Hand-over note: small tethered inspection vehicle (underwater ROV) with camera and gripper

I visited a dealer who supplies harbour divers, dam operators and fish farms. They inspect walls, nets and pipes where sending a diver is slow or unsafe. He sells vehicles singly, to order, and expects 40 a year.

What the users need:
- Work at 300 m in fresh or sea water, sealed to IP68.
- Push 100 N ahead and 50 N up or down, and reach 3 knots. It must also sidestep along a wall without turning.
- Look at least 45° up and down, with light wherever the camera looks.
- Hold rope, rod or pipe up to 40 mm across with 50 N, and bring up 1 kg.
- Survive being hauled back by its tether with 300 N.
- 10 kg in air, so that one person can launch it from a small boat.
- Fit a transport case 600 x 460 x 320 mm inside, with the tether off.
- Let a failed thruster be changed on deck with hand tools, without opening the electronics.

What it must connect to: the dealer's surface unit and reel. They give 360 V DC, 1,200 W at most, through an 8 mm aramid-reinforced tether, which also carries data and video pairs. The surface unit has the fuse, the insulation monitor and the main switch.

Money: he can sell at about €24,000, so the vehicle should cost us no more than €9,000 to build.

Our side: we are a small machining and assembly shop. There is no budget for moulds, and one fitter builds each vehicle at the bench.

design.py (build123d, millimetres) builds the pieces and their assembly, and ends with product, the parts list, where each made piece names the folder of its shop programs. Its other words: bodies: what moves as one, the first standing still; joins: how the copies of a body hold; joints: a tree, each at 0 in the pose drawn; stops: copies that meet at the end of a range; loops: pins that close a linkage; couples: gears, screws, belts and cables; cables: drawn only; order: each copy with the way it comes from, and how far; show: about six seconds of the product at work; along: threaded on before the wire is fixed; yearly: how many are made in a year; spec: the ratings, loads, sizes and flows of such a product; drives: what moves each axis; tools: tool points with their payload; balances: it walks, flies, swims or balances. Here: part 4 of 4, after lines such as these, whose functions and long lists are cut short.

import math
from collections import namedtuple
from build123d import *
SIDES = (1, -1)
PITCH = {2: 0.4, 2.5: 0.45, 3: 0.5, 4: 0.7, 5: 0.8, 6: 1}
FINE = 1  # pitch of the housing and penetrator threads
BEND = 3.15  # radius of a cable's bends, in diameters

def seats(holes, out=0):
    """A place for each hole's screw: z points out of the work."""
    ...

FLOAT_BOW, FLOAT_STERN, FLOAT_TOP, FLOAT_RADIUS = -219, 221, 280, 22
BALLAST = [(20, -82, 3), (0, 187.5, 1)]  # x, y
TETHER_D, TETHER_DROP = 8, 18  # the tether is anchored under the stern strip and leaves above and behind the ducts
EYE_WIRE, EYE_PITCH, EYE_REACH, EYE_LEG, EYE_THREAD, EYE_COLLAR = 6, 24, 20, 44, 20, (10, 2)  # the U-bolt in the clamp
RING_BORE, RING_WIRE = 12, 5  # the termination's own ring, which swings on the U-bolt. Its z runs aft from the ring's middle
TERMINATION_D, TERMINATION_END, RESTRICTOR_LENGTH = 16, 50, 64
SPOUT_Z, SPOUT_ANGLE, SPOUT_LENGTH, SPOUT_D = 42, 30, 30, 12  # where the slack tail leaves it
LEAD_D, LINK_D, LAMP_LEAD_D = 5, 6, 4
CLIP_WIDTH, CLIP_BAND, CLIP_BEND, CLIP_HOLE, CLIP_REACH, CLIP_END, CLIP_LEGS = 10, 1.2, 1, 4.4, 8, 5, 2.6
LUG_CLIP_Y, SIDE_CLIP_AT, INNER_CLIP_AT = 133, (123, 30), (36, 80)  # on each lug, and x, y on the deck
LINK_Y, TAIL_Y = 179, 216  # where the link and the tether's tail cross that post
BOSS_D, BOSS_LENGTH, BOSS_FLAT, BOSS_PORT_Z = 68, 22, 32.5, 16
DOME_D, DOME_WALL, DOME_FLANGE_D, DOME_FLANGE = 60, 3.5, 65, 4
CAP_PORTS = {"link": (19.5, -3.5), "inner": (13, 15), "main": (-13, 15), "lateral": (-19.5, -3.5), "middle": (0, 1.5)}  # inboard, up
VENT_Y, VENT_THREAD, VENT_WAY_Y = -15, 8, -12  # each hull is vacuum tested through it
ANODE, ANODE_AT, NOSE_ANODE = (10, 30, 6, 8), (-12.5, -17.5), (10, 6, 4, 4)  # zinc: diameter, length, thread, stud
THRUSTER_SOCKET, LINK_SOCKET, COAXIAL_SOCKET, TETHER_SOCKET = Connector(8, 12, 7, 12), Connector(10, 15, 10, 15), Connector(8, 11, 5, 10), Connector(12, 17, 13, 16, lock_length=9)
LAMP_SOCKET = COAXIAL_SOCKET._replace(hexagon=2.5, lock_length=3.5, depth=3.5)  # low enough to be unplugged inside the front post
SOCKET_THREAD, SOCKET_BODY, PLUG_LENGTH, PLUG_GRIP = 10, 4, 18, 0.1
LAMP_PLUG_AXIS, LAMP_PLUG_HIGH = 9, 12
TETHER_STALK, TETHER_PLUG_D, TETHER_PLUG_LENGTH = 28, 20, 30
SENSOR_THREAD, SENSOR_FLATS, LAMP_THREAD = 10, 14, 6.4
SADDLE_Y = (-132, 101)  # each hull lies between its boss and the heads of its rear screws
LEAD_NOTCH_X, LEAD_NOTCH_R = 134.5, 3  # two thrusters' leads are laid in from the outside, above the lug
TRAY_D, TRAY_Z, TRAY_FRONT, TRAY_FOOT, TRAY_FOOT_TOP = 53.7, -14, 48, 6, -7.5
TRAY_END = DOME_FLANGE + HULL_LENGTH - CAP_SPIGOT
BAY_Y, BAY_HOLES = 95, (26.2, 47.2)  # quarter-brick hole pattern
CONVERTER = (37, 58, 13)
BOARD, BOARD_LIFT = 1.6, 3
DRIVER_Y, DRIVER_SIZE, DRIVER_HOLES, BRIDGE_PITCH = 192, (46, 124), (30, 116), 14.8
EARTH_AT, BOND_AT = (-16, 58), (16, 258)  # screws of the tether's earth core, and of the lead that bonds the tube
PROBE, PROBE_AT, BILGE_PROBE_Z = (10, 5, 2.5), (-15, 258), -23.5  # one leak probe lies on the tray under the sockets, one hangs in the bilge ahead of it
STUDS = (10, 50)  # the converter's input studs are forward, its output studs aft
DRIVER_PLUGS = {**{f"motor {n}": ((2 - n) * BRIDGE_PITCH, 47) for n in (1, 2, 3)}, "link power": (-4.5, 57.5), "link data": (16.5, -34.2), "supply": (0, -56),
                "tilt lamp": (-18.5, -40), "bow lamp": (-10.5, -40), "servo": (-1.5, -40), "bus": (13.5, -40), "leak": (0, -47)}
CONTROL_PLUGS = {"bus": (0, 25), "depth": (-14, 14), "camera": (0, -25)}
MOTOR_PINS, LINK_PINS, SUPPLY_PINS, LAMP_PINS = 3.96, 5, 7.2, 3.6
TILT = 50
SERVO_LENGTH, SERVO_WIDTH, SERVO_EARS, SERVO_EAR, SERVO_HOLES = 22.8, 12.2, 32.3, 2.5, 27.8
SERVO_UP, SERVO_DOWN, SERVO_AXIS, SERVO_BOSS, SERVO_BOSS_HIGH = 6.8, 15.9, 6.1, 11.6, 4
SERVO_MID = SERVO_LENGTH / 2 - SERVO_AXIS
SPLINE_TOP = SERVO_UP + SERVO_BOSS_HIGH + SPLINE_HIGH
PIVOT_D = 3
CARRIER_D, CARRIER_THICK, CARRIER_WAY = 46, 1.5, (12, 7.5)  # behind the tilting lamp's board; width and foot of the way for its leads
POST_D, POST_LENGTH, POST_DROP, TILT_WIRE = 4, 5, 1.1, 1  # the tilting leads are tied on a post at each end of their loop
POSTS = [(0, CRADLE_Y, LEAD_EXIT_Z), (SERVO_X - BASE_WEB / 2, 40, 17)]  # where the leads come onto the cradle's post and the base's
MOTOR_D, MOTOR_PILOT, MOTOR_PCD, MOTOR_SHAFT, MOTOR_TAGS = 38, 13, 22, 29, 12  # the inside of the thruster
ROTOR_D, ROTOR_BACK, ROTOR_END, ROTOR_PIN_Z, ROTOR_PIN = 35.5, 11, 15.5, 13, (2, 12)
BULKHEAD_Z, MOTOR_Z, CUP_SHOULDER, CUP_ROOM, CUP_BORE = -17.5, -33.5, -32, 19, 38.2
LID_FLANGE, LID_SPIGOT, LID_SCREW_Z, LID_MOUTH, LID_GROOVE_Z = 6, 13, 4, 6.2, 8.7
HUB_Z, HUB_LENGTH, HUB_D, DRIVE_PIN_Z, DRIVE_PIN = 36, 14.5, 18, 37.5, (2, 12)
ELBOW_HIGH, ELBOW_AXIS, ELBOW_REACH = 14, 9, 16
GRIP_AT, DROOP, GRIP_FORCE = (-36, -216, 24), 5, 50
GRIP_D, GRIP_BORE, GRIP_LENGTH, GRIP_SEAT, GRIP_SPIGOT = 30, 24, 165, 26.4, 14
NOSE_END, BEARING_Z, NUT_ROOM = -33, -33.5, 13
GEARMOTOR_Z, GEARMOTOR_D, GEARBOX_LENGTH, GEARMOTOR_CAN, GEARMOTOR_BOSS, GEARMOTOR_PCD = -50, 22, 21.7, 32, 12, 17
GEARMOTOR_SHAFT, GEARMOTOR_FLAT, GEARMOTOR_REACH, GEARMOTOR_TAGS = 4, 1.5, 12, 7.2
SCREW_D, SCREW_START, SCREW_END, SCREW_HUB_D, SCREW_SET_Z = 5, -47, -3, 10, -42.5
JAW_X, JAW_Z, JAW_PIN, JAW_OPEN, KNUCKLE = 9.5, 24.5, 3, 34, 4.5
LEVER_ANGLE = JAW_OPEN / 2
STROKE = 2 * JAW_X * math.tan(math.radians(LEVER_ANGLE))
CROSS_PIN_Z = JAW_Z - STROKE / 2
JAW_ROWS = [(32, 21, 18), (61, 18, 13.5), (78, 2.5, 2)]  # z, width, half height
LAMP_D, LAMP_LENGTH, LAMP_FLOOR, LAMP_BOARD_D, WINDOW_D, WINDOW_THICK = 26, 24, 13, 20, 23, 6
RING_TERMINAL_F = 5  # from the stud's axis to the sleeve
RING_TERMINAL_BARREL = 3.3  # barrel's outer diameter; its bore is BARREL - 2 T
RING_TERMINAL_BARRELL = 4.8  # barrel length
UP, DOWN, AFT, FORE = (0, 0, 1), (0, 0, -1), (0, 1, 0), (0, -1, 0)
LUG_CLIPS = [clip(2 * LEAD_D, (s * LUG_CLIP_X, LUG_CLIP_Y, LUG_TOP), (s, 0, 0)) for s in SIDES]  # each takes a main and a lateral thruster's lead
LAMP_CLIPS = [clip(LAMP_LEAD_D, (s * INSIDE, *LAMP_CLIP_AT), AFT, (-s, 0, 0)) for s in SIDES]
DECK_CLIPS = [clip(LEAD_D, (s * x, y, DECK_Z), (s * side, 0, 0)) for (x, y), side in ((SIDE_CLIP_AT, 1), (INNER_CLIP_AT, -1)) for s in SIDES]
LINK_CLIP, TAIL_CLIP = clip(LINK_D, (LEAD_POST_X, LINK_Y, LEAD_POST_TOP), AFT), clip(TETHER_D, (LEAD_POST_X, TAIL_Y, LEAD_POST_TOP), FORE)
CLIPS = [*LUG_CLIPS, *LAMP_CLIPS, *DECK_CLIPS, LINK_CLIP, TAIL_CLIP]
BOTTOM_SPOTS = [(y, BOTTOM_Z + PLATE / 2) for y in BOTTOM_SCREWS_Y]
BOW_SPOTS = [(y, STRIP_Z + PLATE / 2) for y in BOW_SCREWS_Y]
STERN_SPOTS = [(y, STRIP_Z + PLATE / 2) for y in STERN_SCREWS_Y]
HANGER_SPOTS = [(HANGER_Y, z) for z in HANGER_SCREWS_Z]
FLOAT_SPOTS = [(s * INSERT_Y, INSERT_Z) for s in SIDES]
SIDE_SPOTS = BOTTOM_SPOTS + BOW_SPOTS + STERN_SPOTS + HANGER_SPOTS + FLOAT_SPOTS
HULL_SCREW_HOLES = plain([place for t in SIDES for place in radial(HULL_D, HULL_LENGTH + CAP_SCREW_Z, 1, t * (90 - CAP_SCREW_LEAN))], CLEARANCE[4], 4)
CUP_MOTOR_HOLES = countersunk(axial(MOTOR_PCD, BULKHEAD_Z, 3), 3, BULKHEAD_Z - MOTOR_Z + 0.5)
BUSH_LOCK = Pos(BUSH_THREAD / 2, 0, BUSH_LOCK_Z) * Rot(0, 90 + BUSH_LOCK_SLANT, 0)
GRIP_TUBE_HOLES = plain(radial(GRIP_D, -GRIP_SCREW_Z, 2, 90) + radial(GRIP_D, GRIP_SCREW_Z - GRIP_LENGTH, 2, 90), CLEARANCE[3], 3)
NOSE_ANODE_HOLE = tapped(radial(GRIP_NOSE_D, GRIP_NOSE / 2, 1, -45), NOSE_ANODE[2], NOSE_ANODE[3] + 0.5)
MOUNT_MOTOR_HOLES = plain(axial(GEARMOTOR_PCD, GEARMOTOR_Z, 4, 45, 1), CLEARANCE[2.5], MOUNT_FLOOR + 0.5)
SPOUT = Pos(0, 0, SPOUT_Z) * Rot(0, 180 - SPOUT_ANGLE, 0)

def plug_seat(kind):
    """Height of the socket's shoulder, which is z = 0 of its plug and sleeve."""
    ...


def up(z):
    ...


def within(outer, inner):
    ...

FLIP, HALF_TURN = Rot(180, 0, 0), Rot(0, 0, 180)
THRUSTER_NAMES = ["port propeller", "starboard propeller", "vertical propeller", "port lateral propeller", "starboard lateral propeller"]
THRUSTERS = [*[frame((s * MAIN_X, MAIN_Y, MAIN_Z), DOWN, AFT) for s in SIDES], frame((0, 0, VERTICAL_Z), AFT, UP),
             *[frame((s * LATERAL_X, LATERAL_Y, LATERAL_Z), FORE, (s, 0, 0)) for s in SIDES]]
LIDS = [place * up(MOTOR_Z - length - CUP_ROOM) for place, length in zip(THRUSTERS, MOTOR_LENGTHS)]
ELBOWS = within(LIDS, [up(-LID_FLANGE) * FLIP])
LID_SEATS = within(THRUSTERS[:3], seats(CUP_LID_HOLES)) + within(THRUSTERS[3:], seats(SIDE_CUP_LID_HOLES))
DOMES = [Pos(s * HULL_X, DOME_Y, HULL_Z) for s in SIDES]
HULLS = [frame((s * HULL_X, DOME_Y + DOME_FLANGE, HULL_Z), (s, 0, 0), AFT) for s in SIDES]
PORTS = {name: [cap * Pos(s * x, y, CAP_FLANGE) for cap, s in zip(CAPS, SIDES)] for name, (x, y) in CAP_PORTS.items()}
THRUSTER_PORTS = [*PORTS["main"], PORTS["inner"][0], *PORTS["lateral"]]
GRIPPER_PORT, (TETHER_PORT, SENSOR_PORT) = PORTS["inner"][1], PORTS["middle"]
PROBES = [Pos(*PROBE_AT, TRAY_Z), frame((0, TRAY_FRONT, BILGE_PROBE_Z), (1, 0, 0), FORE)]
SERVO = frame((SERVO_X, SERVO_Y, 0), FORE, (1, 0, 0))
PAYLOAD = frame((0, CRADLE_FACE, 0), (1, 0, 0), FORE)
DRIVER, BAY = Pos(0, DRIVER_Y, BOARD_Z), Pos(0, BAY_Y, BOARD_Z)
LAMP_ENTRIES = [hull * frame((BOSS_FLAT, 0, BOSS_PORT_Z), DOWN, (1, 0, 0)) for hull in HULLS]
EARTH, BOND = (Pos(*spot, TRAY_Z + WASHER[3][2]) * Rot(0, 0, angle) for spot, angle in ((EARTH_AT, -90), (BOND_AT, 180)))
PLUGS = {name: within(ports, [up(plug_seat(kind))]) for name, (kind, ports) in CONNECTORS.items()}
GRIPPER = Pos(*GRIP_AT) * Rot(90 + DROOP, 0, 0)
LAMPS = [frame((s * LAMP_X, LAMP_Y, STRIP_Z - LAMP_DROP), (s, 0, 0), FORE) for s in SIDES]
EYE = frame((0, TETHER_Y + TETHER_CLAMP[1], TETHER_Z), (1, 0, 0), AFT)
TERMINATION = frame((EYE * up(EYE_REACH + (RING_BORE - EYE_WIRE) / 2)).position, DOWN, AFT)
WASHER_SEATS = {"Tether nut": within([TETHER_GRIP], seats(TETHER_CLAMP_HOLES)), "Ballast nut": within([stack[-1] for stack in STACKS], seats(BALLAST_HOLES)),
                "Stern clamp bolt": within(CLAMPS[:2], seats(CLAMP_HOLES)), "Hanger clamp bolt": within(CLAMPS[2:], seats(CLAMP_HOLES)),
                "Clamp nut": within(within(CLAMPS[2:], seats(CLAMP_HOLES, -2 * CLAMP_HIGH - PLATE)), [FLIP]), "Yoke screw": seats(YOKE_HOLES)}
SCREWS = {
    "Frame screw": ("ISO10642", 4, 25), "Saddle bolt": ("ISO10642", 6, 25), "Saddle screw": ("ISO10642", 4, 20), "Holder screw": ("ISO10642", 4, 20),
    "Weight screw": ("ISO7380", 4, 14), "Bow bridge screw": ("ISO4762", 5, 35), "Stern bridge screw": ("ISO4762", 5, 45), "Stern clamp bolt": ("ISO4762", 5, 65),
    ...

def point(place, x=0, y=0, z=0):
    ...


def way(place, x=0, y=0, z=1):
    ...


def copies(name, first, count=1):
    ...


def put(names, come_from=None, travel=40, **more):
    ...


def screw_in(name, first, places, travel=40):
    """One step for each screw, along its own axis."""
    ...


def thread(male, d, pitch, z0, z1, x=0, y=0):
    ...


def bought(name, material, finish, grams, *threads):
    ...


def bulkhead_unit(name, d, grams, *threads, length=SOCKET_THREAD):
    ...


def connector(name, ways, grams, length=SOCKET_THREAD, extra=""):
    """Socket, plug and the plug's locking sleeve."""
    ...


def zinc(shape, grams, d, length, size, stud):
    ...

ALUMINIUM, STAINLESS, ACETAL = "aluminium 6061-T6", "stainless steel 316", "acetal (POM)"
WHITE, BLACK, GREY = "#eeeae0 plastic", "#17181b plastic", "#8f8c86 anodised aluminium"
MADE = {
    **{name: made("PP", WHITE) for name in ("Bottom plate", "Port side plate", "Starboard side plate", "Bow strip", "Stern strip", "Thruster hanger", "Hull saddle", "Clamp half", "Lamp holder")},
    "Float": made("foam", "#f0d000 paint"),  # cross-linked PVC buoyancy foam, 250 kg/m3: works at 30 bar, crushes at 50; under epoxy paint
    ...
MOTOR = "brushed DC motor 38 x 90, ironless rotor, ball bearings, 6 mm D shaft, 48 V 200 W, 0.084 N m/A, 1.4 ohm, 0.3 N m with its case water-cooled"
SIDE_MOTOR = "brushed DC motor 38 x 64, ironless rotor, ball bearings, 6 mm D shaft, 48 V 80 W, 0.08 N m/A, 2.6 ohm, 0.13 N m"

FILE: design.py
THRUST_BEARING = "miniature thrust ball bearing F6-12M, 6 x 12 x 4.5, C 1.8 kN"
SCREW_BEARING = "double-row angular-contact ball bearing 30/6 2RS, 6 x 17 x 9, C0 1.4 kN"
SERVO_UNIT = "hobby servo micro 13 g, metal gears, 0.18 N m"
GEAR_MOTOR = "DC motor with 84 to 1 planetary gearbox, 22 x 54, 12 V 0.45 A, 90 rpm, 0.25 N m"
TETHER_UNIT = "potted strength termination with ring, side breakout and moulded bend restrictor for an 8 mm aramid tether, 2 kN, sold on the tether"
TERMINAL = "crimp ring terminal M3, red, 0.5-1.5 mm2"
A4 = {"material": STAINLESS, "finish": "stainless steel"}
NITRILE = {"material": "rubber NBR", "finish": "black rubber"}
NEOPRENE = ("rubber CR", "black rubber")
MOTOR_THREADS = [thread(False, 3, PITCH[3], 0, -5, x, y) for (x, y, _), _ in CUP_MOTOR_HOLES.places]
BOUGHT = {
    **{name: {"bought": f"{standard} M{d}x{length}", **A4} for name, (standard, d, length) in SCREWS.items()},
    "Servo screw": {"bought": "TAPPING 2.2x9.5", **A4},
    "Clip screw": {"bought": "TAPPING 3.5x9.5", **A4},
    **{name: {**bought(f"nylon P-clip {d} mm, {CLIP_WIDTH} wide, M4, black", "PA6", BLACK, grams), "flexible": True}
       for name, d, grams in (("Lamp lead clip", LAMP_LEAD_D, 0.55), ("Lead clip", LEAD_D, 0.6), ("Link clip", LINK_D, 0.65), ("Tail clip", TETHER_D, 0.75), ("Twin lead clip", 2 * LEAD_D, 0.85))},
    "Cradle insert": {"bought": "INSERT M2x3"},
    **{name: {"bought": "INSERT M4x6"} for name in ("Clamp insert", "Ring insert")},
    **{name: {"bought": "ISO7040 M5", **A4} for name in ("Clamp nut", "Propeller nut", "Bearing nut", "Tether nut", "Ballast nut")},
    "Washer": {"bought": "ISO7089 M5", **A4},
    **{name: {"bought": "ISO7089 M4", **A4} for name in ("Gripper clamp washer", "Ring washer")},
    "Eye nut": {"bought": f"ISO7040 M{EYE_WIRE}", **A4},
    "Eye washer": {"bought": f"ISO7089 M{EYE_WIRE}", **A4},
    "Hull washer": bought("nylon washer M4, 4.3 x 8 x 0.5", "PA6", WHITE, 0.02),  # keeps the screw's head off the anodising
    # The anodes stand in bare threads, without paste. Each guards what is bonded to it, and is changed when half gone
    "Hull anode": zinc("pencil", 18, *ANODE),
    "Gripper anode": zinc("button", 3.5, *NOSE_ANODE),
    "Earth washer": bought("serrated lock washer DIN 6798 M3", STAINLESS, "stainless steel", 0.1),
    "Earth terminal": bought(TERMINAL, "copper, tinned", "tin", 0.42),
    "Earth terminal sleeve": bought(TERMINAL, "PVC", "red plastic", 0.08),
    "Cable tie": {**bought("cable tie 2.5 x 100, nylon, 80 N", "pa66", WHITE, 0.3), "flexible": True},
    "Tilt pin": bought(f"centre-grooved pin ISO 8742 {PIVOT_D} x 32, cold-drawn stainless", STAINLESS, "stainless steel", 1.8),
    "Drive pin": {"bought": f"ISO2338 {DRIVE_PIN[0]}x{DRIVE_PIN[1]}", **A4},
    "Rotor pin": bought(f"slotted spring pin ISO 8752 {ROTOR_PIN[0]} x {ROTOR_PIN[1]}, heavy duty, stainless", "stainless spring steel 301", "stainless steel", 0.2),
    "Jaw pin": bought(f"slotted spring pin ISO 8752 {JAW_PIN} x 20, heavy duty, stainless", "stainless spring steel 301", "stainless steel", 0.7),
    "Cross pin": bought(f"centre-grooved pin ISO 8742 {JAW_PIN} x 20, cold-drawn stainless", STAINLESS, "stainless steel", 1.1),
    "Dome O-ring": {"bought": "ORING 60x2", **NITRILE},
    "Hull O-ring": {"bought": "ORING 51x2", **NITRILE},
    "Can O-ring": {"bought": "ORING 30x2", **NITRILE},
    "Cap O-ring": {"bought": "ORING 35x2", **NITRILE},
    "Gripper O-ring": {"bought": "ORING 23x2", **NITRILE},
    "Rod O-ring": {"bought": "ORING 7.8x1.5", **NITRILE},
    "Gland O-ring": {"bought": "ORING 11.5x1.5", **NITRILE},
    "Bearing inner ring": bought(SCREW_BEARING, "bearing steel 100Cr6", "ground steel", 2.5),
    "Bearing outer ring": bought(SCREW_BEARING, "bearing steel 100Cr6", "ground steel", 7.5),
    "Thrust bearing washer": bought(THRUST_BEARING, "bearing steel 100Cr6", "ground steel", 0.8),
    "Thrust bearing race": bought(THRUST_BEARING, "bearing steel 100Cr6", "ground steel", 1.4),
    # Magnets and thrust at the current limit put 122 N on this pair at the most: 2 MPa at 1.5 m/s, under a third of what it bears in water
    "Thrust pad": bought("pump thrust pad 10 x 3, resin-impregnated carbon, three water grooves, lapped", "carbon graphite", BLACK, 0.4),
    "Thrust runner": bought("alumina disc 10 x 2, lapped", "alumina ceramic", WHITE, 0.6),
    # Full thrust astern, less the magnets' pull, puts 24 N on this pair: 0.2 MPa at 3.8 m/s
    "Reverse pad": bought("pump thrust ring 20 x 15 x 2.5, resin-impregnated carbon, three water grooves, lapped", "carbon graphite", BLACK, 0.6),
    "Reverse runner": bought("alumina ring 20 x 14.2 x 1.5, lapped", "alumina ceramic", WHITE, 0.9),
    "Rotor potting": bought("marine epoxy potting resin", "epoxy resin", BLACK, 0.6),
    "Dome": bought("acrylic dome port 60 mm with flange, 300 m", "acrylic", "clear", 26),
    "Straight penetrator": bought("potted cable penetrator M8 x 1 with face seal, 300 m", ALUMINIUM, BLACK, 4, thread(True, 8, FINE, -6.4, 0)),
    "Thruster penetrator": bought("potted elbow cable penetrator M10 x 1 with face seal, 300 m", ALUMINIUM, BLACK, 7, thread(True, 10, FINE, -8, 0)),
    **connector("", "2 ways, keyed, 60 V 10 A", (8, 3, 1.3)),
    **connector("link ", "2 power and 4 signal ways, keyed, 60 V 15 A", (14, 5, 1.6)),
    **connector("gripper ", "coaxial, 60 V 5 A", (6.5, 2, 1.1)),
    **connector("lamp ", "short, coaxial, 60 V 5 A", (4, 1.5, 0.7), LAMP_THREAD, ", with an earth lead from its shell"),
    "Tether socket": bulkhead_unit("subsea bulkhead socket, 7 ways, keyed, earth first, 600 V 10 A", TETHER_SOCKET.thread, 28,
                                   thread(True, TETHER_SOCKET.lock, FINE, TETHER_STALK, TETHER_STALK + TETHER_SOCKET.lock_length)),
    "Tether plug": bought("subsea cable plug, 7 ways, keyed, with M16 x 1 locking sleeve, 600 V 10 A", ACETAL, BLACK, 14, thread(False, TETHER_SOCKET.lock, FINE, 0, TETHER_SOCKET.lock_length)),
    "Tether termination": bought(TETHER_UNIT, STAINLESS, "stainless steel", 40),
    "Bend restrictor": bought(TETHER_UNIT, "TPU", "black rubber", 6.5),
    "Tether eye": bought(f"marine U-bolt M{EYE_WIRE} with collars, legs {EYE_PITCH} apart and {EYE_LEG} long, 316", STAINLESS, "stainless steel", 32,
                         *[thread(True, EYE_WIRE, PITCH[EYE_WIRE], -EYE_LEG, EYE_THREAD - EYE_LEG, s * EYE_PITCH / 2) for s in SIDES]),
    "Depth sensor": bulkhead_unit("pressure sensor 40 bar, I2C, 3.3 V", SENSOR_THREAD, 10),
    "Vent plug": bulkhead_unit("vent plug with hexagon socket 4", VENT_THREAD, 2, length=8),
    "Leak probe": bought("leak probe 10 x 5, two electrodes under a sponge, self-adhesive", "FR4", "#d8c27a plastic", 0.2),
    "Converter": bought("isolated DC-DC bus converter 360 V to 45 V, 1200 W, quarter brick, fused input", "aluminium", BLACK, 85),
    "Gap pad": bought("thermal gap pad 40 x 16 x 4, ultra-soft, 3 W/m K, self-adhesive", "silicone", "#7f9fc0 plastic", 7),
    "Stay spacer": bought("round spacer M2.5 x 3, bore 2.7, outside 5, nylon", "PA6", WHITE, 0.05),
    "Board spacer": bought("round spacer M3 x 3, bore 3.2, outside 6, nylon", "PA6", WHITE, 0.1),
    "Camera": bought("colour board camera, 1/3 inch CCD, 480 lines, M12 lens, 12 V 1.2 W", "FR4", BLACK, 12),
    "Servo": bought(SERVO_UNIT, "PA6-GF30", BLACK, 12.7),
    "Servo output": bought(SERVO_UNIT, "brass", "brass", 0.7, thread(False, 2, PITCH[2], SPLINE_TOP - 4.2, SPLINE_TOP)),
    "Thruster motor": bought(MOTOR, "steel", "zinc steel", 525, *MOTOR_THREADS),
    "Thruster motor shaft": bought(MOTOR, "steel", "steel", 25),
    "Lateral motor": bought(SIDE_MOTOR, "steel", "zinc steel", 370, *MOTOR_THREADS),
    "Lateral motor shaft": bought(SIDE_MOTOR, "steel", "steel", 20),
    "Coupling magnet": bought("NdFeB N50 ring magnet 32 x 15 x 6, six poles on its face, epoxy coated", "neodymium", "dark grey paint", 28.2),
    "Gear motor": bought(GEAR_MOTOR, "steel", "zinc steel", 80.5, *[thread(False, 2.5, PITCH[2.5], 0, -4, x, y) for (x, y, _), _ in MOUNT_MOTOR_HOLES.places]),
    "Gear motor shaft": bought(GEAR_MOTOR, "steel C45", "steel", 2),
}
PROPELLERS = ["Left propeller-1", "Right propeller-1", "Right propeller-2", "Lateral propeller-1", "Lateral propeller-2"]
MOTORS = [*[[f"Thruster motor-{n}", f"Thruster motor shaft-{n}"] for n in (1, 2, 3)], *[[f"Lateral motor-{n}", f"Lateral motor shaft-{n}"] for n in (1, 2)]]
MATED = [[f"{name}{part}-{n}".capitalize() for part in ("plug", "sleeve", "socket")] for name, places in PLUGS.items() for n in range(1, len(places) + 1)]
TILTS = ["lamp", "camera"]
PAYLOADS = [(["Lamp carrier-1", "Tilt lamp board-1"], copies("Carrier screw", 1, 2)), (["Camera-1"], copies("Cradle screw", 1, 2))]
PORT, STARBOARD = [1, 0, 0], [-1, 0, 0]


def thruster_steps(n):
    place, dry, wet = THRUSTERS[n - 1], 2 * n - 1, 2 * n
    front, back, side = way(place), way(place, z=-1), way(place, 1, 0, 0)
    cup, duct_copy = (f"Motor cup-{n}", f"Main duct-{n}") if n <= 3 else (f"Lateral motor cup-{n - 3}", f"Lateral duct-{n - 3}")
    clamp = [put("@ring clamp", back, 80), put("Ring washer-1", PORT), put("Ring screw-1", PORT)] if n == 3 else []
    return [
        {"group": f"dry disc {n}", "steps": [put(f"Magnet disc-{n}"), put(f"Coupling magnet-{dry}", front)]},
        {"group": f"wet shaft {n}", "steps": [put(f"Rotor cup-{n}"), put(f"Back iron-{n}", back), put(f"Coupling magnet-{wet}", back), put(f"Rotor potting-{n}", in_place="poured"),
                                              put(f"Thrust runner-{n}", back), put(f"Wet shaft-{n}", front, 60), put(f"Rotor pin-{n}", side), put(f"Reverse runner-{n}", front, 60)]},
        {"group": f"head {n}", "steps": [put(f"Thruster head-{n}"), put(f"Reverse pad-{n}", back)]},
        {"group": f"cable cap {n}", "steps": [put(f"Cable cap-{n}"), put(f"Cap O-ring-{n}", front), put(f"Thruster penetrator-{n}", back)]},
        {"group": f"tip {n}", "steps": [put(f"Propeller tip-{n}"), put(f"Propeller nut-{n}", side, 16)]},
        {"group": f"thruster {n}", "steps": [
            put(cup), put(MOTORS[n - 1], back, 150), put(copies("Motor screw", 3 * n - 2, 3), front, 50),
            put(f"@dry disc {n}", front), put([f"Thrust bearing race-{n}", f"Thrust bearing washer-{n}"], front),
            put(f"Can O-ring-{n}", front), put(f"Barrier can-{n}", front, 50), *clamp, put(f"@cable cap {n}", back), *screw_in("Cap screw", 3 * n - 2, LID_SEATS[3 * n - 3:3 * n]),
            put(f"Thrust pad-{n}", front), put(f"@wet shaft {n}", front), put(f"@head {n}", front, 90), put(duct_copy, front, 70), put(f"Shaft bush-{n}", front, 70),
            put(f"Bush lock screw-{n}", way(place * BUSH_LOCK), 30), put(f"Drive pin-{n}", side, 12), put(PROPELLERS[n - 1], front), put(f"@tip {n}", front)]},
    ]


def earth_steps(n):
    return [put(f"Earth washer-{n}", UP), put([f"Earth terminal-{n}", f"Earth terminal sleeve-{n}"], UP), put(f"Earth screw-{n}", UP)]


def hull_steps(n):
    first, hull_screws = 2 * n - 1, within([HULLS[n - 1]], seats(HULL_SCREW_HOLES))
    cap, middle, inner = [("Port rear cap-1", "Tether socket-1", "Socket-3"), ("Starboard rear cap-1", "Depth sensor-1", "Gripper socket-1")][n - 1]
    ports = [f"Link socket-{n}", f"Socket-{n}", f"Socket-{n + 3}", inner, f"Vent plug-{n}"]
    bay = [put("Converter-1", UP), put(copies("Converter screw", 1, 4), UP), *earth_steps(1)] if n == 1 else [
        put(copies("Board spacer", 9, 4), UP), put("Control board-1", UP), put(copies("Board screw", 9, 4), UP)]
    payload, payload_screws = PAYLOADS[n - 1]
    return [
        {"group": f"cradle {n}", "steps": [put(f"Tilt cradle-{n}"), put(copies("Cradle insert", first, 2), FORE)]},
        {"group": f"tilt unit {n}", "steps": [
            put(f"Tilt base-{n}"), put([f"Servo-{n}", f"Servo output-{n}"], PORT), put(copies("Servo screw", first, 2), PORT), put(f"@cradle {n}", FORE), put(f"Tilt pin-{n}", STARBOARD),
            put(f"Servo pinion-{n}", PORT), put(f"Pinion screw-{n}", PORT), *[put(copy, FORE) for copy in payload], put(payload_screws, FORE),
            put(copies("Cable tie", first, 2), in_place="tied")]},
        {"group": f"chassis {n}", "steps": [
            put(cap), put(f"Hull O-ring-{n}", FORE), put(middle, AFT), put(ports, AFT), put(f"Tray-{n}", FORE), put(copies("Tray screw", first, 2), FORE, 240),
            put(f"Gap pad-{n}", UP), put(copies("Board spacer", 4 * n - 3, 4) + copies("Stay spacer", first, 2), UP), put(f"Driver board-{n}", UP),
            put(copies("Board screw", 4 * n - 3, 4) + copies("Stay screw", first, 2), UP), *bay, *earth_steps(n + 1),
            put(f"Leak probe-{first}", UP), put(f"Leak probe-{first + 1}", FORE), put(f"@tilt unit {n}", UP), put(copies("Tilt base screw", first, 2), UP)]},
        {"group": f"hull {n}", "steps": [
            put(f"Hull tube-{n}"), put(f"Lamp socket-{n}", way(LAMP_ENTRIES[n - 1])), put(f"@chassis {n}", AFT, 320),
            *screw_in("Hull washer", first, hull_screws), *screw_in("Hull screw", first, hull_screws),
            put(f"Dome O-ring-{n}", FORE), put(f"Dome-{n}", FORE), put(f"Dome collar-{n}", FORE, 60), put(f"Hull anode-{n}", AFT)]},
    ]

def washered(name, first, come_from, travel=60):
    """A pair of M5 screws or nuts, after their washers."""
    before = sum(len(places) for places in list(WASHER_SEATS.values())[:list(WASHER_SEATS).index(name)])
    return [put(copies("Washer", before + first, 2), come_from, min(travel, 40)), put(copies(name, first, 2), come_from, travel)]


def stern_clamp_steps(n):
    return [put(f"Clamp half-{2 * n - 1}", UP), put(f"@thruster {n}", UP, 100), put(f"Clamp half-{2 * n}", UP), *washered("Stern clamp bolt", 2 * n - 1, UP, 80)]


def clip_steps(name, *clips):
    """Each clip is sprung round its lead and then screwed down."""
    return [put(copy, way(c.place), 20) for n, c in enumerate(clips, 1) for copy in (f"{name}-{n}", f"Clip screw-{CLIPS.index(c) + 1}")]


def ballast_steps(n):
    before = sum(plates for _, _, plates in BALLAST[:n - 1])
    return [put(copies("Ballast stud", 2 * n - 1, 2), DOWN, 50), *[put(plate, UP) for plate in copies("Ballast plate", before + 1, BALLAST[n - 1][2])], *washered("Ballast nut", 2 * n - 1, UP, 40)]


def lamp_steps(n):
    return {"group": f"bow lamp {n}", "steps": [put(f"Lamp body-{n}"), put(f"Straight penetrator-{n + 1}", AFT), put(f"Bow lamp board-{n}", FORE), put(f"Lamp window-{n}", FORE)]}


def side_screws(n, spots):
    """The screws of side plate n (1 is port) that go into these places."""
    return put([f"Frame screw-{(n - 1) * len(SIDE_SPOTS) + SIDE_SPOTS.index(spot) + 1}" for spot in spots], [PORT, STARBOARD][n - 1])


OUT, IN, OVER = way(GRIPPER), way(GRIPPER, z=-1), way(GRIPPER, 0, 1, 0)
GRIPPER_STEPS = [
    {"group": "screw and bearing", "steps": [put("Lead screw-1"), put(["Bearing inner ring-1", "Bearing outer ring-1"], OUT), put("Bearing nut-1", OUT)]},
    {"group": "gripper motor", "steps": [put("Motor mount-1"), put(["Gear motor-1", "Gear motor shaft-1"], IN), put(copies("Gear motor screw", 1, 4), OUT)]},
    {"group": "gripper cap", "steps": [put("Gripper cap-1"), put("Gripper O-ring-2", OUT), put("Straight penetrator-1", IN)]},
    {"group": "gripper clamp", "steps": [put("Gripper clamp-1"), put(copies("Clamp insert", 1, 4), DOWN), put("Clamp insert-5", STARBOARD)]},
    {"group": "gland", "steps": [put("Rod gland-1"), put("Gland O-ring-1", IN)]},
    *[{"group": f"jaw {n}", "steps": [put(f"Jaw-{n}"), put(f"Jaw lever-{n}", IN)]} for n in (1, 2)],
    {"group": "gripper", "steps": [
        put("Gripper nose-1"), put("Gripper O-ring-1", IN), put("@gland", OUT), put("Push rod-1", IN, 70), put("@screw and bearing", IN, 50), put("@gripper motor", IN), put("Hub set screw-1", PORT),
        put("Rod O-ring-1", OUT), put("Gripper fork-1", OUT), put(copies("Fork screw", 1, 2), OUT),
        put("@jaw 1", PORT), put("Jaw pin-1", OVER), put("@jaw 2", STARBOARD), put("Jaw pin-2", OVER), put("Cross pin-1", OVER),
        put("Gripper tube-1", IN, 120), put("@gripper clamp", IN, 80), put("Gripper clamp washer-1", PORT), put("Gripper clamp screw-1", PORT), put("@gripper cap", IN),
        *screw_in("Tube screw", 1, within([GRIPPER], seats(GRIP_TUBE_HOLES))), *screw_in("Gripper anode", 1, within([GRIPPER], seats(NOSE_ANODE_HOLE)))]},
]
ORDER = [
    {"group": "ring clamp", "steps": [put("Ring clamp-1"), put("Ring insert-1", STARBOARD), put(copies("Ring insert", 2, 2), FORE)]},
    *[step for n in range(1, 6) for step in thruster_steps(n)], *hull_steps(1), *hull_steps(2), *GRIPPER_STEPS, lamp_steps(1), lamp_steps(2),
    {"group": "hanger", "steps": [put("Thruster hanger-1"), put("@thruster 3", AFT, 100), put(copies("Ring washer", 2, 2), FORE), put(copies("Ring screw", 2, 2), FORE),
                                  put(copies("Clamp half", 5, 2), FORE), put("@thruster 4", FORE, 100), put("@thruster 5", FORE, 100), put("Thruster yoke-1", FORE),
                                  *[step for first in (1, 3) for step in washered("Hanger clamp bolt", first, FORE, 80) + washered("Clamp nut", first, AFT, 14)]]},
    {"group": "tether", "steps": [put("Tether eye-1"), put(["Tether termination-1", "Bend restrictor-1"], turn={"at": point(EYE, z=EYE_REACH - EYE_PITCH / 2), "axis": UP, "angle": -90},
                                                           path=[[(EYE_WIRE - RING_BORE) / 2, 0, 0], [0, -EYE_LEG - EYE_REACH, 0]])]},
    {"group": "stern strip", "steps": [put("Stern strip-1"), put("Tether clamp-1", DOWN), put(copies("Tether clamp screw", 1, 2), UP, 60), *washered("Tether nut", 1, DOWN, 20)]},
    {"group": "bow strip", "steps": [put("Bow strip-1"), put(copies("Lamp holder", 1, 2), DOWN), put(copies("Holder screw", 1, 4), UP),
                                     put("@bow lamp 1", FORE, 60), put("@bow lamp 2", FORE, 60), put(copies("Lamp set screw", 1, 2), DOWN)]},
    {"group": "float", "steps": [put("Float-1"), put(copies("Float insert", 1, 2), PORT), put(copies("Float insert", 3, 2), STARBOARD), put("Trim float-1", DOWN)]},
    put("Bottom plate-1"), put(copies("Hull saddle", 1, 4), UP), put(copies("Saddle screw", 1, 8), DOWN), put("Trim weight-1", DOWN), put(copies("Weight screw", 1, 3), UP),
    *ballast_steps(1), *ballast_steps(2), put("Lead post-1", UP), put(copies("Post screw", 1, 2), DOWN),
    put("@gripper", UP, 80), put(copies("Slot spacer", 1, 4), DOWN), put(copies("Slot screw", 1, 4), DOWN),
    put("@hull 1", UP, 80), put("@hull 2", UP, 80), put("Bow bridge-1", UP), put(copies("Bow bridge screw", 1, 2), UP, 60),
    put("Stern bridge-1", UP), put(copies("Stern bridge screw", 1, 2), UP, 60),
    put("Starboard side plate-1", STARBOARD), side_screws(2, BOTTOM_SPOTS), put(copies("Saddle bolt", 4, 3), STARBOARD),
    put("@hanger", path=[[0, 0, 60], [400, 0, 0]]), side_screws(2, HANGER_SPOTS), *washered("Yoke screw", 1, UP, 40), *stern_clamp_steps(1), *stern_clamp_steps(2),
    put("@bow strip", FORE, 80), side_screws(2, BOW_SPOTS), put("@stern strip", UP, 60), side_screws(2, STERN_SPOTS),
    put("Port side plate-1", PORT, 80), side_screws(1, BOTTOM_SPOTS + HANGER_SPOTS + BOW_SPOTS + STERN_SPOTS), put(copies("Saddle bolt", 1, 3), PORT),
    *[put([plug, sleeve], AFT) for plug, sleeve, _ in MATED[:-2]],
    *[put([plug, sleeve], path=[[s * (LAMP_SOCKET.lock_length + LAMP_SOCKET.depth), 0, 0], [0, -80, 0]]) for (plug, sleeve, _), s in zip(MATED[-2:], SIDES)],
    *clip_steps("Twin lead clip", *LUG_CLIPS), *clip_steps("Lamp lead clip", *LAMP_CLIPS), *clip_steps("Lead clip", *DECK_CLIPS), *clip_steps("Link clip", LINK_CLIP),
    put("@tether", AFT, 60), put(copies("Eye washer", 1, 2), FORE, 20), put(copies("Eye nut", 1, 2), FORE, 20), put("Tether plug-1", AFT), *clip_steps("Tail clip", TAIL_CLIP),
    put("@float", UP, 80), side_screws(1, FLOAT_SPOTS), side_screws(2, FLOAT_SPOTS),
]

SCREW_TURN = 360 * STROKE / PITCH[SCREW_D]


def lead(d, finish, corners, place=Pos(), carried=()):
    """A cable through these corners, each rounded. Carried names the body of each of its first points, where that isn't the frame."""
    spots = [(place * Pos(*corner)).position for corner in corners]
    ways = [(b - a).normalized() for a, b in zip(spots, spots[1:])]
    through = [(spots[0], ways[0])]
    for spot, before, after in zip(spots[1:], ways, ways[1:]):
        back = BEND * d * math.tan(math.radians(before.get_angle(after)) / 2)
        through += [(spot - before * back, before), (spot + after * back, after)]
    bends = [this for this, before in zip(through[1:], through) if min((this[0] - spot).length for spot in (before[0], spots[-1])) > 1]
    through = [through[0], *bends, (spots[-1], ways[-1])]
    return {"d": d, "finish": finish, "through": [[carried[k] if k < len(carried) else "frame", [round(v, 2) for v in spot], [round(v, 3) for v in ahead]] for k, (spot, ahead) in enumerate(through)]}


def from_plug(port, reach, end=plug_seat(THRUSTER_SOCKET) + PLUG_LENGTH):
    """Out of the plug on this port and so far aft."""
    x, y, z = point(port, z=end)
    return [(x, y, z), (x, y + reach, z)]


def into(place, x, z, run):
    """The straight run into a penetrator: x is its elbow's reach, z its height."""
    return [point(place, x + run * bool(x), 0, z + run * (not x)), point(place, x, 0, z)]


def in_clip(c, *ys, rise=0):
    """Places at these y on the line through a clip's loop."""
    x, _, z = point(c.place, z=CLIP_BAND + c.d / 2 + rise)
    return [(x, y, z) for y in ys]


def outside_leads():
    """Between plug and clip, no lead is long enough to reach a propeller."""
    jacket, reach = "black rubber", 17
    turn, notch_x = from_plug(THRUSTER_PORTS[0], reach)[1][1], LEAD_NOTCH_X + LEAD_D / 2 + 0.2
    (_, _, tail_z), (_, _, link_z) = in_clip(TAIL_CLIP, TAIL_Y)[0], in_clip(LINK_CLIP, LINK_Y)[0]
    tail, link = point(TETHER_PORT, z=TETHER_STALK + TETHER_PLUG_LENGTH), [from_plug(port, 0)[0] for port in PORTS["link"]]
    end = TERMINATION_END + RESTRICTOR_LENGTH + 15
    inner = [[*from_plug(port, reach), (s * INNER_CLIP_AT[0], *from_plug(port, reach)[1][1:]), *in_clip(c, INNER_CLIP_AT[1] + 15, INNER_CLIP_AT[1] - 18)]
             for port, c, s in zip(PORTS["inner"], DECK_CLIPS[2:], SIDES)]
    leads = [
        # The tail bows forward between the ducts: that slack lets the termination swing straight up or to either side
        lead(TETHER_D, "yellow rubber", [tail, (tail[0], TAIL_Y, tail_z), (0, TAIL_Y, tail_z), point(TERMINATION * SPOUT, z=135), point(TERMINATION, z=SPOUT_Z),
                                         point(TERMINATION, z=end), point(TERMINATION, -20, 0, end + 35)]),
        lead(LINK_D, jacket, [link[0], *[(x, LINK_Y, link_z) for x, _, _ in link], link[1]]),
        lead(LEAD_D, jacket, [*inner[0], *into(ELBOWS[2], ELBOW_REACH, ELBOW_AXIS, 28)]),
        lead(LEAD_D, jacket, [*inner[1], *into(GRIPPER * up(-GRIP_LENGTH - LID_FLANGE) * FLIP, 0, ELBOW_HIGH, 40)]),
    ]
    for n, s in enumerate(SIDES):
        def past_saddle(rise):
            run = in_clip(LUG_CLIPS[n], turn, LUG_CLIP_Y - 10, rise=rise)
            return [*run, *[(s * notch_x, SADDLE_Y[1] + dy, run[0][2]) for dy in (12, -18)]]

        lateral = into(ELBOWS[3 + n], ELBOW_REACH, ELBOW_AXIS, 27)
        lamp, entry = into(LAMPS[n] * FLIP, 0, ELBOW_HIGH, 18), into(PLUGS["lamp "][n], ELBOW_REACH, LAMP_PLUG_AXIS, 14)
        post = [point(up(dz) * LAMP_CLIPS[n].place, z=CLIP_BAND + LAMP_LEAD_D / 2) for dz in (15, -15)]
        leads += [
            lead(LEAD_D, jacket, [*from_plug(THRUSTER_PORTS[n], reach), *past_saddle(LEAD_D / 2), *into(ELBOWS[n], ELBOW_REACH, ELBOW_AXIS, 20)]),
            lead(LEAD_D, jacket, [*from_plug(THRUSTER_PORTS[3 + n], reach), *past_saddle(-LEAD_D / 2), *in_clip(DECK_CLIPS[n], SIDE_CLIP_AT[1] + 15, SIDE_CLIP_AT[1] - 15),
                                  (s * 118, -45, 38), (s * 118, lateral[0][1], 112), *lateral]),
            lead(LAMP_LEAD_D, jacket, [*reversed(lamp), (post[0][0], *lamp[0][1:]), *post, *entry]),
        ]
    return leads


POLES = list(zip(SIDES, ("red plastic", "black plastic")))


def unit_leads():
    """From each penetrator to the terminals behind it. The motors' leads are long enough to be soldered with the housing open."""
    tags, gear_end = CUP_ROOM - 3, GEARMOTOR_Z - GEARBOX_LENGTH - GEARMOTOR_CAN - 6
    square = [(1, 1), (-1, 1), (-1, -1), (1, -1)]
    coil = lambda s: [(s * GEARMOTOR_TAGS * x, s * GEARMOTOR_TAGS * y, gear_end - 35 + 2.2 * k) for k, (x, y) in enumerate(3 * square)]
    return [wire for s, colour in POLES for wire in [
        *[lead(1.3, colour, [(s, 0, 8 - LID_FLANGE), (s, 0, tags), (s, s * 15, tags), (s * MOTOR_TAGS, s * 13, tags), (s * MOTOR_TAGS, s * 2, tags)], place) for place in LIDS],
        lead(1.3, colour, [(s, 0, 6.4 - GRIP_LENGTH - LID_FLANGE), (s, 0, gear_end - 40), *coil(s), (s * GEARMOTOR_TAGS, 0, gear_end - 6), (s * GEARMOTOR_TAGS, 0, gear_end)], GRIPPER),
        *[lead(1.2, colour, [(s * LAMP_PINS / 2, 0, 6.4), (s * LAMP_PINS / 2, 0, LAMP_FLOOR)], place) for place in LAMPS]]]


def hull_leads(n):
    """Inside the port (0) or starboard (1) hull."""
    s, grey, green = SIDES[n], "grey plastic", "#8cc63f plastic"

    def down(board, plug, high, dx=0):
        x, y, z = point(board, *plug, BOARD)
        return [(x + dx, y, high), (x + dx, y, z)]

    def tail(port, dx=0, dz=0):
        x, z = dx - s * CAP_PORTS[port][0], CAP_PORTS[port][1] + dz
        return [(x, TRAY_END - 1, z), (x, TRAY_END - 9, z)]

    def probe_leads(t):
        """Both run along one side of the tray to the leak plug."""
        lane, (x, y, z), bilge = -21.5, point(PROBES[0], t, 0, PROBE[2]), point(PROBES[1], t, PROBE[1] / 2, PROBE[2] / 2)
        plug = lambda dx: driver("leak", 3 + t, dx - t)
        return [[(x, y, z), (x, y, 3 + t), (lane, y - 8, 3 + t), (lane, plug(2)[0][1] + 8, 3 + t), *plug(2)],
                [bilge, (*bilge[:2], TRAY_Z - 3 + t / 2), (lane + 3, bilge[1], TRAY_Z - 1 + t / 2), (lane, bilge[1], 1 + t), (lane, plug(-2)[0][1] - 8, 1 + t), *plug(-2)]]

    def into_terminal(place, run):
        return [point(place, x, 0, RING_TERMINAL_BARREL / 2) for x in (run, RING_TERMINAL_F + RING_TERMINAL_BARRELL)]

    driver = lambda name, high, dx=0: down(DRIVER, DRIVER_PLUGS[name], high, dx)
    control = lambda name, high, dx: down(BAY, CONTROL_PLUGS[name], high, dx)
    motors = {"motor 1": "lateral", "motor 2": "main", "motor 3": "inner"}
    servo_x, servo_y, _ = point(SERVO, -SERVO_MID - SERVO_LENGTH / 2, 0, 4 - SERVO_DOWN)
    entry_y, loop_y = DOME_FLANGE + BOSS_PORT_Z, DRIVER_Y + 40
    runs = [
        *[(1.6, colour, [*tail(port, t), *driver(name, 11, t * MOTOR_PINS / 2)]) for name, port in motors.items() for t, colour in POLES],
        *[(2, colour, [*tail("link", 1.1 * t), *driver("link power", 13, t * LINK_PINS / 2)]) for t, colour in POLES],
        (1.8, grey, [*tail("link", 0, 2), (0, DRIVER_Y + 48, 17), *driver("link data", 13)]),
        *[(0.8, grey, corners) for t in SIDES for corners in probe_leads(t)],
        *[(1.1, colour, [(servo_x, servo_y, 1.2 * t), (servo_x, servo_y + 8, 1.2 * t), (servo_x, BAY_Y - 25, 14 + 1.2 * t), *driver("servo", 16 + 1.2 * t, 2 * t)])
          for t, colour in zip((-1, 0, 1), ("red plastic", "brown plastic", "orange plastic"))],
        # The bow lamp's leads double back, so that the chassis draws out far enough to unplug them.
        *[(1.2, colour, [(s * (BOSS_FLAT - LAMP_THREAD), entry_y, t), (s * 21.5, entry_y, t), (s * 22, TRAY_FRONT, 6 + 0.7 * t), (s * 22, loop_y - 1.4 * t, 6 + 0.7 * t), (s * 16, loop_y - 1.4 * t, 18 - 0.7 * t),
                         (s * 16, DRIVER_Y - 15, 18 - 0.7 * t), *driver("bow lamp", 17 - 0.7 * t, -t)]) for t, colour in POLES],
        # The tube's bond, from the shell of the lamp's socket. It arches over the board, so that the chassis draws out far enough to undo it.
        (1.6, green, [(s * (BOSS_FLAT - LAMP_THREAD), entry_y, -3), (s * 20, entry_y, -3), (s * 20, entry_y + 12, -3), (s * 24.3, entry_y + 22, -4), (s * 24.3, loop_y + 4, -4),
                      (s * 23.5, loop_y + 8, 9), (s * 16, loop_y + 10, 20), (-6, BOND_AT[1], 24), *into_terminal(BOND, BOND_AT[0] + 6)]),
    ]
    if n == 0:
        stud = lambda t, end: [(t * STUDS[0] / 2, BAY_Y + end * STUDS[1] / 2, z) for z in (TRAY_Z + CONVERTER[2] + 5, 13)]
        runs += [
            *[(2.2, colour, [*tail("middle", 1.2 * t, 1), (t * 1.5 - 10, DRIVER_Y + 50, 20), (t * 1.5 - 10, BAY_Y, 20), *reversed(stud(t, -1))]) for t, colour in POLES],  # double insulated
            *[(2.6, colour, [*stud(t, 1), *driver("supply", 13, t * SUPPLY_PINS / 2)]) for t, colour in POLES],
            (1.8, grey, [*tail("middle", 1.5, -2), (8, DRIVER_Y + 45, 15), *driver("bus", 15, 1)]),
            (1.1, grey, [*reversed(driver("bus", 4, -4)), *driver("bus", 4, 6)]),  # this loop tells the board that it is the port one
            (1.6, green, [*tail("middle", -1.5, -2), (-3, DRIVER_Y + 55, 14), (-14.5, DRIVER_Y + 40, 16), (-14.5, BAY_Y - 20, 16), (EARTH_AT[0], EARTH_AT[1] - 20, 4), *into_terminal(EARTH, 20)]),
        ]
    else:
        runs += [(1.2, colour, [*reversed(driver("bus", 6, dx)), *control("bus", 6, dx)]) for dx, colour in zip(range(-6, 7, 2), [colour for _, colour in POLES] + 5 * [grey])]
        runs += [(1, colour, [*tail("middle", dx / 2), *control("depth", 17, dx)]) for dx, colour in zip(range(-3, 4, 2), [colour for _, colour in POLES] + 2 * [grey])]
    wires = [*POLES, (0, "yellow plastic")] if n else POLES  # the camera's third wire is its video
    (_, root_y, exit_z), (post_x, post_y, post_z) = POSTS
    tilting = [(TILT_WIRE, colour, [point(PAYLOAD, t * LAMP_PINS / 2, exit_z, 0 if n else CARRIER_THICK), (t, root_y, exit_z), (t, root_y + POST_LENGTH + 2.5, exit_z), (t, 5, 21), (t - 11, 19, 20 + t),
                                    *[(t + post_x, post_y + dy, post_z) for dy in (-8, POST_LENGTH + 3)],
                                    *(control("camera", post_z, -1 - t if t else 2) if n else driver("tilt lamp", 14, -t))]) for t, colour in wires]
    return [*[lead(*run, DOMES[n]) for run in runs], *[lead(*run, DOMES[n], 3 * [f"{TILTS[n]} cradle"]) for run in tilting]]


# Supply and signals. The surface unit holds the fuse, the insulation monitor and the switch that cuts all drives.
#   360 V DC, 3.3 A  tether, port hull's socket, converter. The tether's earth core has its own screw on the tray, which lies bare on the rear cap; a dry lead bonds each tube to its tray
#   45 V, 26 A       converter, port driver board, 22 A at the peak; 8.6 A of it on through a 10 A fuse and the link cable to the starboard driver board
#   12 V, 3 A        each driver board's buck converter: gate drive, lamps, camera, control board
#   5 V, 1 A         each driver board's buck converter: servo;  3.3 V, 0.1 A on each board: processor, bus transceiver, sensors
#   Each bridge holds its own peak current and has a shunt, by which the processor switches off a motor that stays at it
#   Both driver boards      motor 1: lateral thruster (1.7 A, 2.8 A peak), motor 2: main thruster (3.7 A, 4.8 A peak); tilt servo, bow lamp, two leak probes
#   Port driver board       motor 3: vertical thruster (3.7 A, 4.8 A peak); tilt lamp. A loop in its bus plug grounds SIDE
#   Starboard driver board  motor 3: gripper (pulsed to 12 V; its shunt stops it at 0.55 A, which is 0.3 N m). The control board pulls SIDE half way; left open, no bridge runs
#   Control board           compass with the accelerometer and gyro that level it, depth sensor, camera and its line driver
#   The tether's RS-485 and video pairs plug into the port board's bus socket and run on through the link cable. No thrust without the link.
#   A TVS array at the plugs of both driver boards and of the control board clamps the RS-485 pair to ground, and a low-capacitance one the video pair
CABLES = [*outside_leads(), *unit_leads(), *hull_leads(0), *hull_leads(1)]

product = {
    "name": "Tethered inspection ROV with gripper",
    "yearly": 40,
    "pieces": {**{name: {"folder": name.lower().replace(" ", "_"), **piece} for name, piece in MADE.items()}, **BOUGHT},
    "bodies": {
        "frame": ["Bottom plate-1"],
        **{name: [MOTORS[n - 1][1], PROPELLERS[n - 1], *copies("Coupling magnet", 2 * n - 1, 2), *[f"{piece}-{n}" for piece in (
            "Magnet disc", "Thrust bearing race", "Rotor cup", "Back iron", "Rotor potting", "Thrust runner", "Reverse runner", "Rotor pin", "Wet shaft", "Drive pin", "Propeller tip", "Propeller nut")]]
           for n, name in enumerate(THRUSTER_NAMES, 1)},
        **{f"{name} cradle": [f"Tilt cradle-{n}", *sum(PAYLOADS[n - 1], []), f"Cable tie-{2 * n - 1}", *copies("Cradle insert", 2 * n - 1, 2)] for n, name in enumerate(TILTS, 1)},
        **{f"{name} pinion": [f"Servo output-{n}", f"Servo pinion-{n}", f"Pinion screw-{n}"] for n, name in enumerate(TILTS, 1)},
        "lead screw": ["Gear motor shaft-1", "Lead screw-1", "Hub set screw-1", "Bearing inner ring-1", "Bearing nut-1"],
        "push rod": ["Push rod-1", "Cross pin-1"],
        "port jaw": ["Jaw-1", "Jaw lever-1"],
        "starboard jaw": ["Jaw-2", "Jaw lever-2"],
    },
    "joins": [
        *[[copy, "Float-1", "glue"] for copy in (*copies("Float insert", 1, 4), "Trim float-1")],
        *[join for n in range(1, 6) for join in (
            [f"Coupling magnet-{2 * n - 1}", f"Magnet disc-{n}", "glue"], [f"Thrust pad-{n}", f"Barrier can-{n}", "glue"], [f"Rotor pin-{n}", f"Wet shaft-{n}", "press"],
            *[[copy, f"Rotor cup-{n}", "glue"] for copy in (f"Back iron-{n}", f"Coupling magnet-{2 * n}", f"Thrust runner-{n}", f"Reverse runner-{n}")],
            [f"Rotor potting-{n}", f"Coupling magnet-{2 * n}", "glue"], [f"Reverse pad-{n}", f"Thruster head-{n}", "press"])],
        *[[plug, socket, "press"] for plug, _, socket in MATED], ["Tether termination-1", "Tether eye-1", "linked"],
        *[[f"Leak probe-{n}", f"Tray-{(n + 1) // 2}", "glue"] for n in range(1, 5)],
        *[join for n in (1, 2) for join in ([f"Tilt pin-{n}", f"Tilt base-{n}", "press"], [f"Servo pinion-{n}", f"Servo output-{n}", "press"], [f"Gap pad-{n}", f"Tray-{n}", "glue"],
                                            ["Bow bridge-1", f"Hull tube-{n}", "clamp"], ["Stern bridge-1", f"Hull tube-{n}", "clamp"], [f"Jaw pin-{n}", "Gripper fork-1", "press"],
                                            [f"Bow lamp board-{n}", f"Lamp body-{n}", "glue"], [f"Lamp window-{n}", f"Lamp body-{n}", "glue"], [f"Jaw lever-{n}", f"Jaw-{n}", "glue"],
                                            [f"Cable tie-{2 * n - 1}", f"Tilt cradle-{n}", "tie"], [f"Cable tie-{2 * n}", f"Tilt base-{n}", "tie"])],
        # The brass inserts are knurled and melted in
        *[[f"Cradle insert-{n}", f"Tilt cradle-{(n + 1) // 2}", "press"] for n in range(1, 5)],
        *[[insert, "Gripper clamp-1", "press"] for insert in copies("Clamp insert", 1, 5)],
        *[[insert, "Ring clamp-1", "press"] for insert in copies("Ring insert", 1, 3)],
        ["Cross pin-1", "Push rod-1", "press"], ["Gripper clamp-1", "Gripper tube-1", "clamp"], ["Ring clamp-1", "Motor cup-3", "clamp"],
    ],
    "joints": [
        *[{"name": name, "type": "hinge", "on": "frame", "moves": name, "at": point(place), "axis": way(place)} for name, place in zip(THRUSTER_NAMES, THRUSTERS)],
        *[{"name": f"{name} tilt", "type": "hinge", "on": "frame", "moves": f"{name} cradle", "at": point(dome), "axis": PORT, "range": [-TILT, TILT]} for name, dome in zip(TILTS, DOMES)],
        *[{"name": f"{name} servo", "type": "hinge", "on": "frame", "moves": f"{name} pinion", "at": point(dome * SERVO), "axis": PORT} for name, dome in zip(TILTS, DOMES)],
        {"name": "lead screw", "type": "hinge", "on": "frame", "moves": "lead screw", "at": point(GRIPPER, z=BEARING_Z), "axis": IN, "range": [0, SCREW_TURN]},
        {"name": "push rod", "type": "slide", "on": "frame", "moves": "push rod", "at": point(GRIPPER), "axis": OUT, "range": [0, STROKE]},
        *[{"name": f"{name} jaw", "type": "hinge", "on": "frame", "moves": f"{name} jaw", "at": point(GRIPPER, s * JAW_X, 0, JAW_Z), "axis": way(GRIPPER, 0, s, 0), "range": [0, JAW_OPEN]}
          for name, s in zip(("port", "starboard"), SIDES)],
    ],
    "stops": [{"joint": "push rod", "at": STROKE, "between": ["Push rod-1", "Gripper nose-1"]}],
    "loops": [{"between": [f"{name} jaw", "push rod"], "type": "slot", "at": point(GRIPPER, z=CROSS_PIN_Z), "axis": OVER,
               "along": way(GRIPPER, s * math.cos(math.radians(LEVER_ANGLE)), 0, math.sin(math.radians(LEVER_ANGLE)))} for name, s in zip(("port", "starboard"), SIDES)],
    "couples": [
        *[{"follows": f"{name} servo", "drive": f"{name} tilt", "ratio": -1, "between": [f"Servo pinion-{n}", f"Tilt cradle-{n}"]} for n, name in enumerate(TILTS, 1)],
        {"follows": "push rod", "drive": "lead screw", "ratio": PITCH[SCREW_D] / 360, "between": ["Push rod-1", "Lead screw-1"]},
    ],
    "drives": [
        # On 45 V. The peaks are where the bridges limit the current, below the couplings' slip
        *[{"joint": name, "by": by, "rated": 0.3, "peak": 0.4, "speed": 25000} for name, by in zip(THRUSTER_NAMES[:3], MOTORS)],
        *[{"joint": name, "by": by, "rated": 0.13, "peak": 0.22, "speed": 28000} for name, by in zip(THRUSTER_NAMES[3:], MOTORS[3:])],
        *[{"joint": f"{name} tilt", "by": [f"Servo-{n}", f"Servo output-{n}"], "rated": 0.06, "peak": 0.17, "speed": 300} for n, name in enumerate(TILTS, 1)],
        {"joint": "lead screw", "by": ["Gear motor-1", "Gear motor shaft-1"], "rated": 0.25, "peak": 0.3, "speed": 540},  # the peak is where its driver stops it
    ],
    "tools": [{"on": "Jaw-1", "at": point(GRIPPER, z=JAW_ROWS[1][0]), "payload_kg": 1}],
    "balances": True,
    "cables": CABLES,
    "order": ORDER,
    "show": [
        {"light": True, "seconds": 0.4},
        {"move": {"vertical propeller": -1080, "port propeller": 1080, "starboard propeller": -1080, "camera tilt": -TILT, "lamp tilt": -TILT}, "seconds": 1.4},
        {"move": {"port lateral propeller": 1080, "starboard lateral propeller": -1080, "camera tilt": 30, "lamp tilt": 30, "lead screw": SCREW_TURN}, "seconds": 1.6},
        {"move": {"port propeller": 2160, "starboard propeller": -2160}, "seconds": 0.8},
        {"move": {"lead screw": 0, "camera tilt": TILT, "lamp tilt": TILT}, "seconds": 1.2},
        {"move": {"vertical propeller": 0, "port propeller": 1080, "starboard propeller": -1080, "camera tilt": 0, "lamp tilt": 0}, "seconds": 1.2},
    ],
    "spec": {"grams": 10000, "size": [None, None, FLOAT_TOP], "volts": 360, "watts": 1200, "ip": 68,
             "loads": [{"on": "Tether eye-1", "newtons": 300, "way": AFT}, *[{"on": PROPELLERS[n], "newtons": 50, "way": way(THRUSTERS[n], z=-1)} for n in range(3)]],
             "work": [{"drive": "lead screw", "by": "motor", "out": "port jaw", "travel": JAW_OPEN, "newtons": GRIP_FORCE * (JAW_ROWS[1][0] - JAW_Z), "rated": 250}]},
}
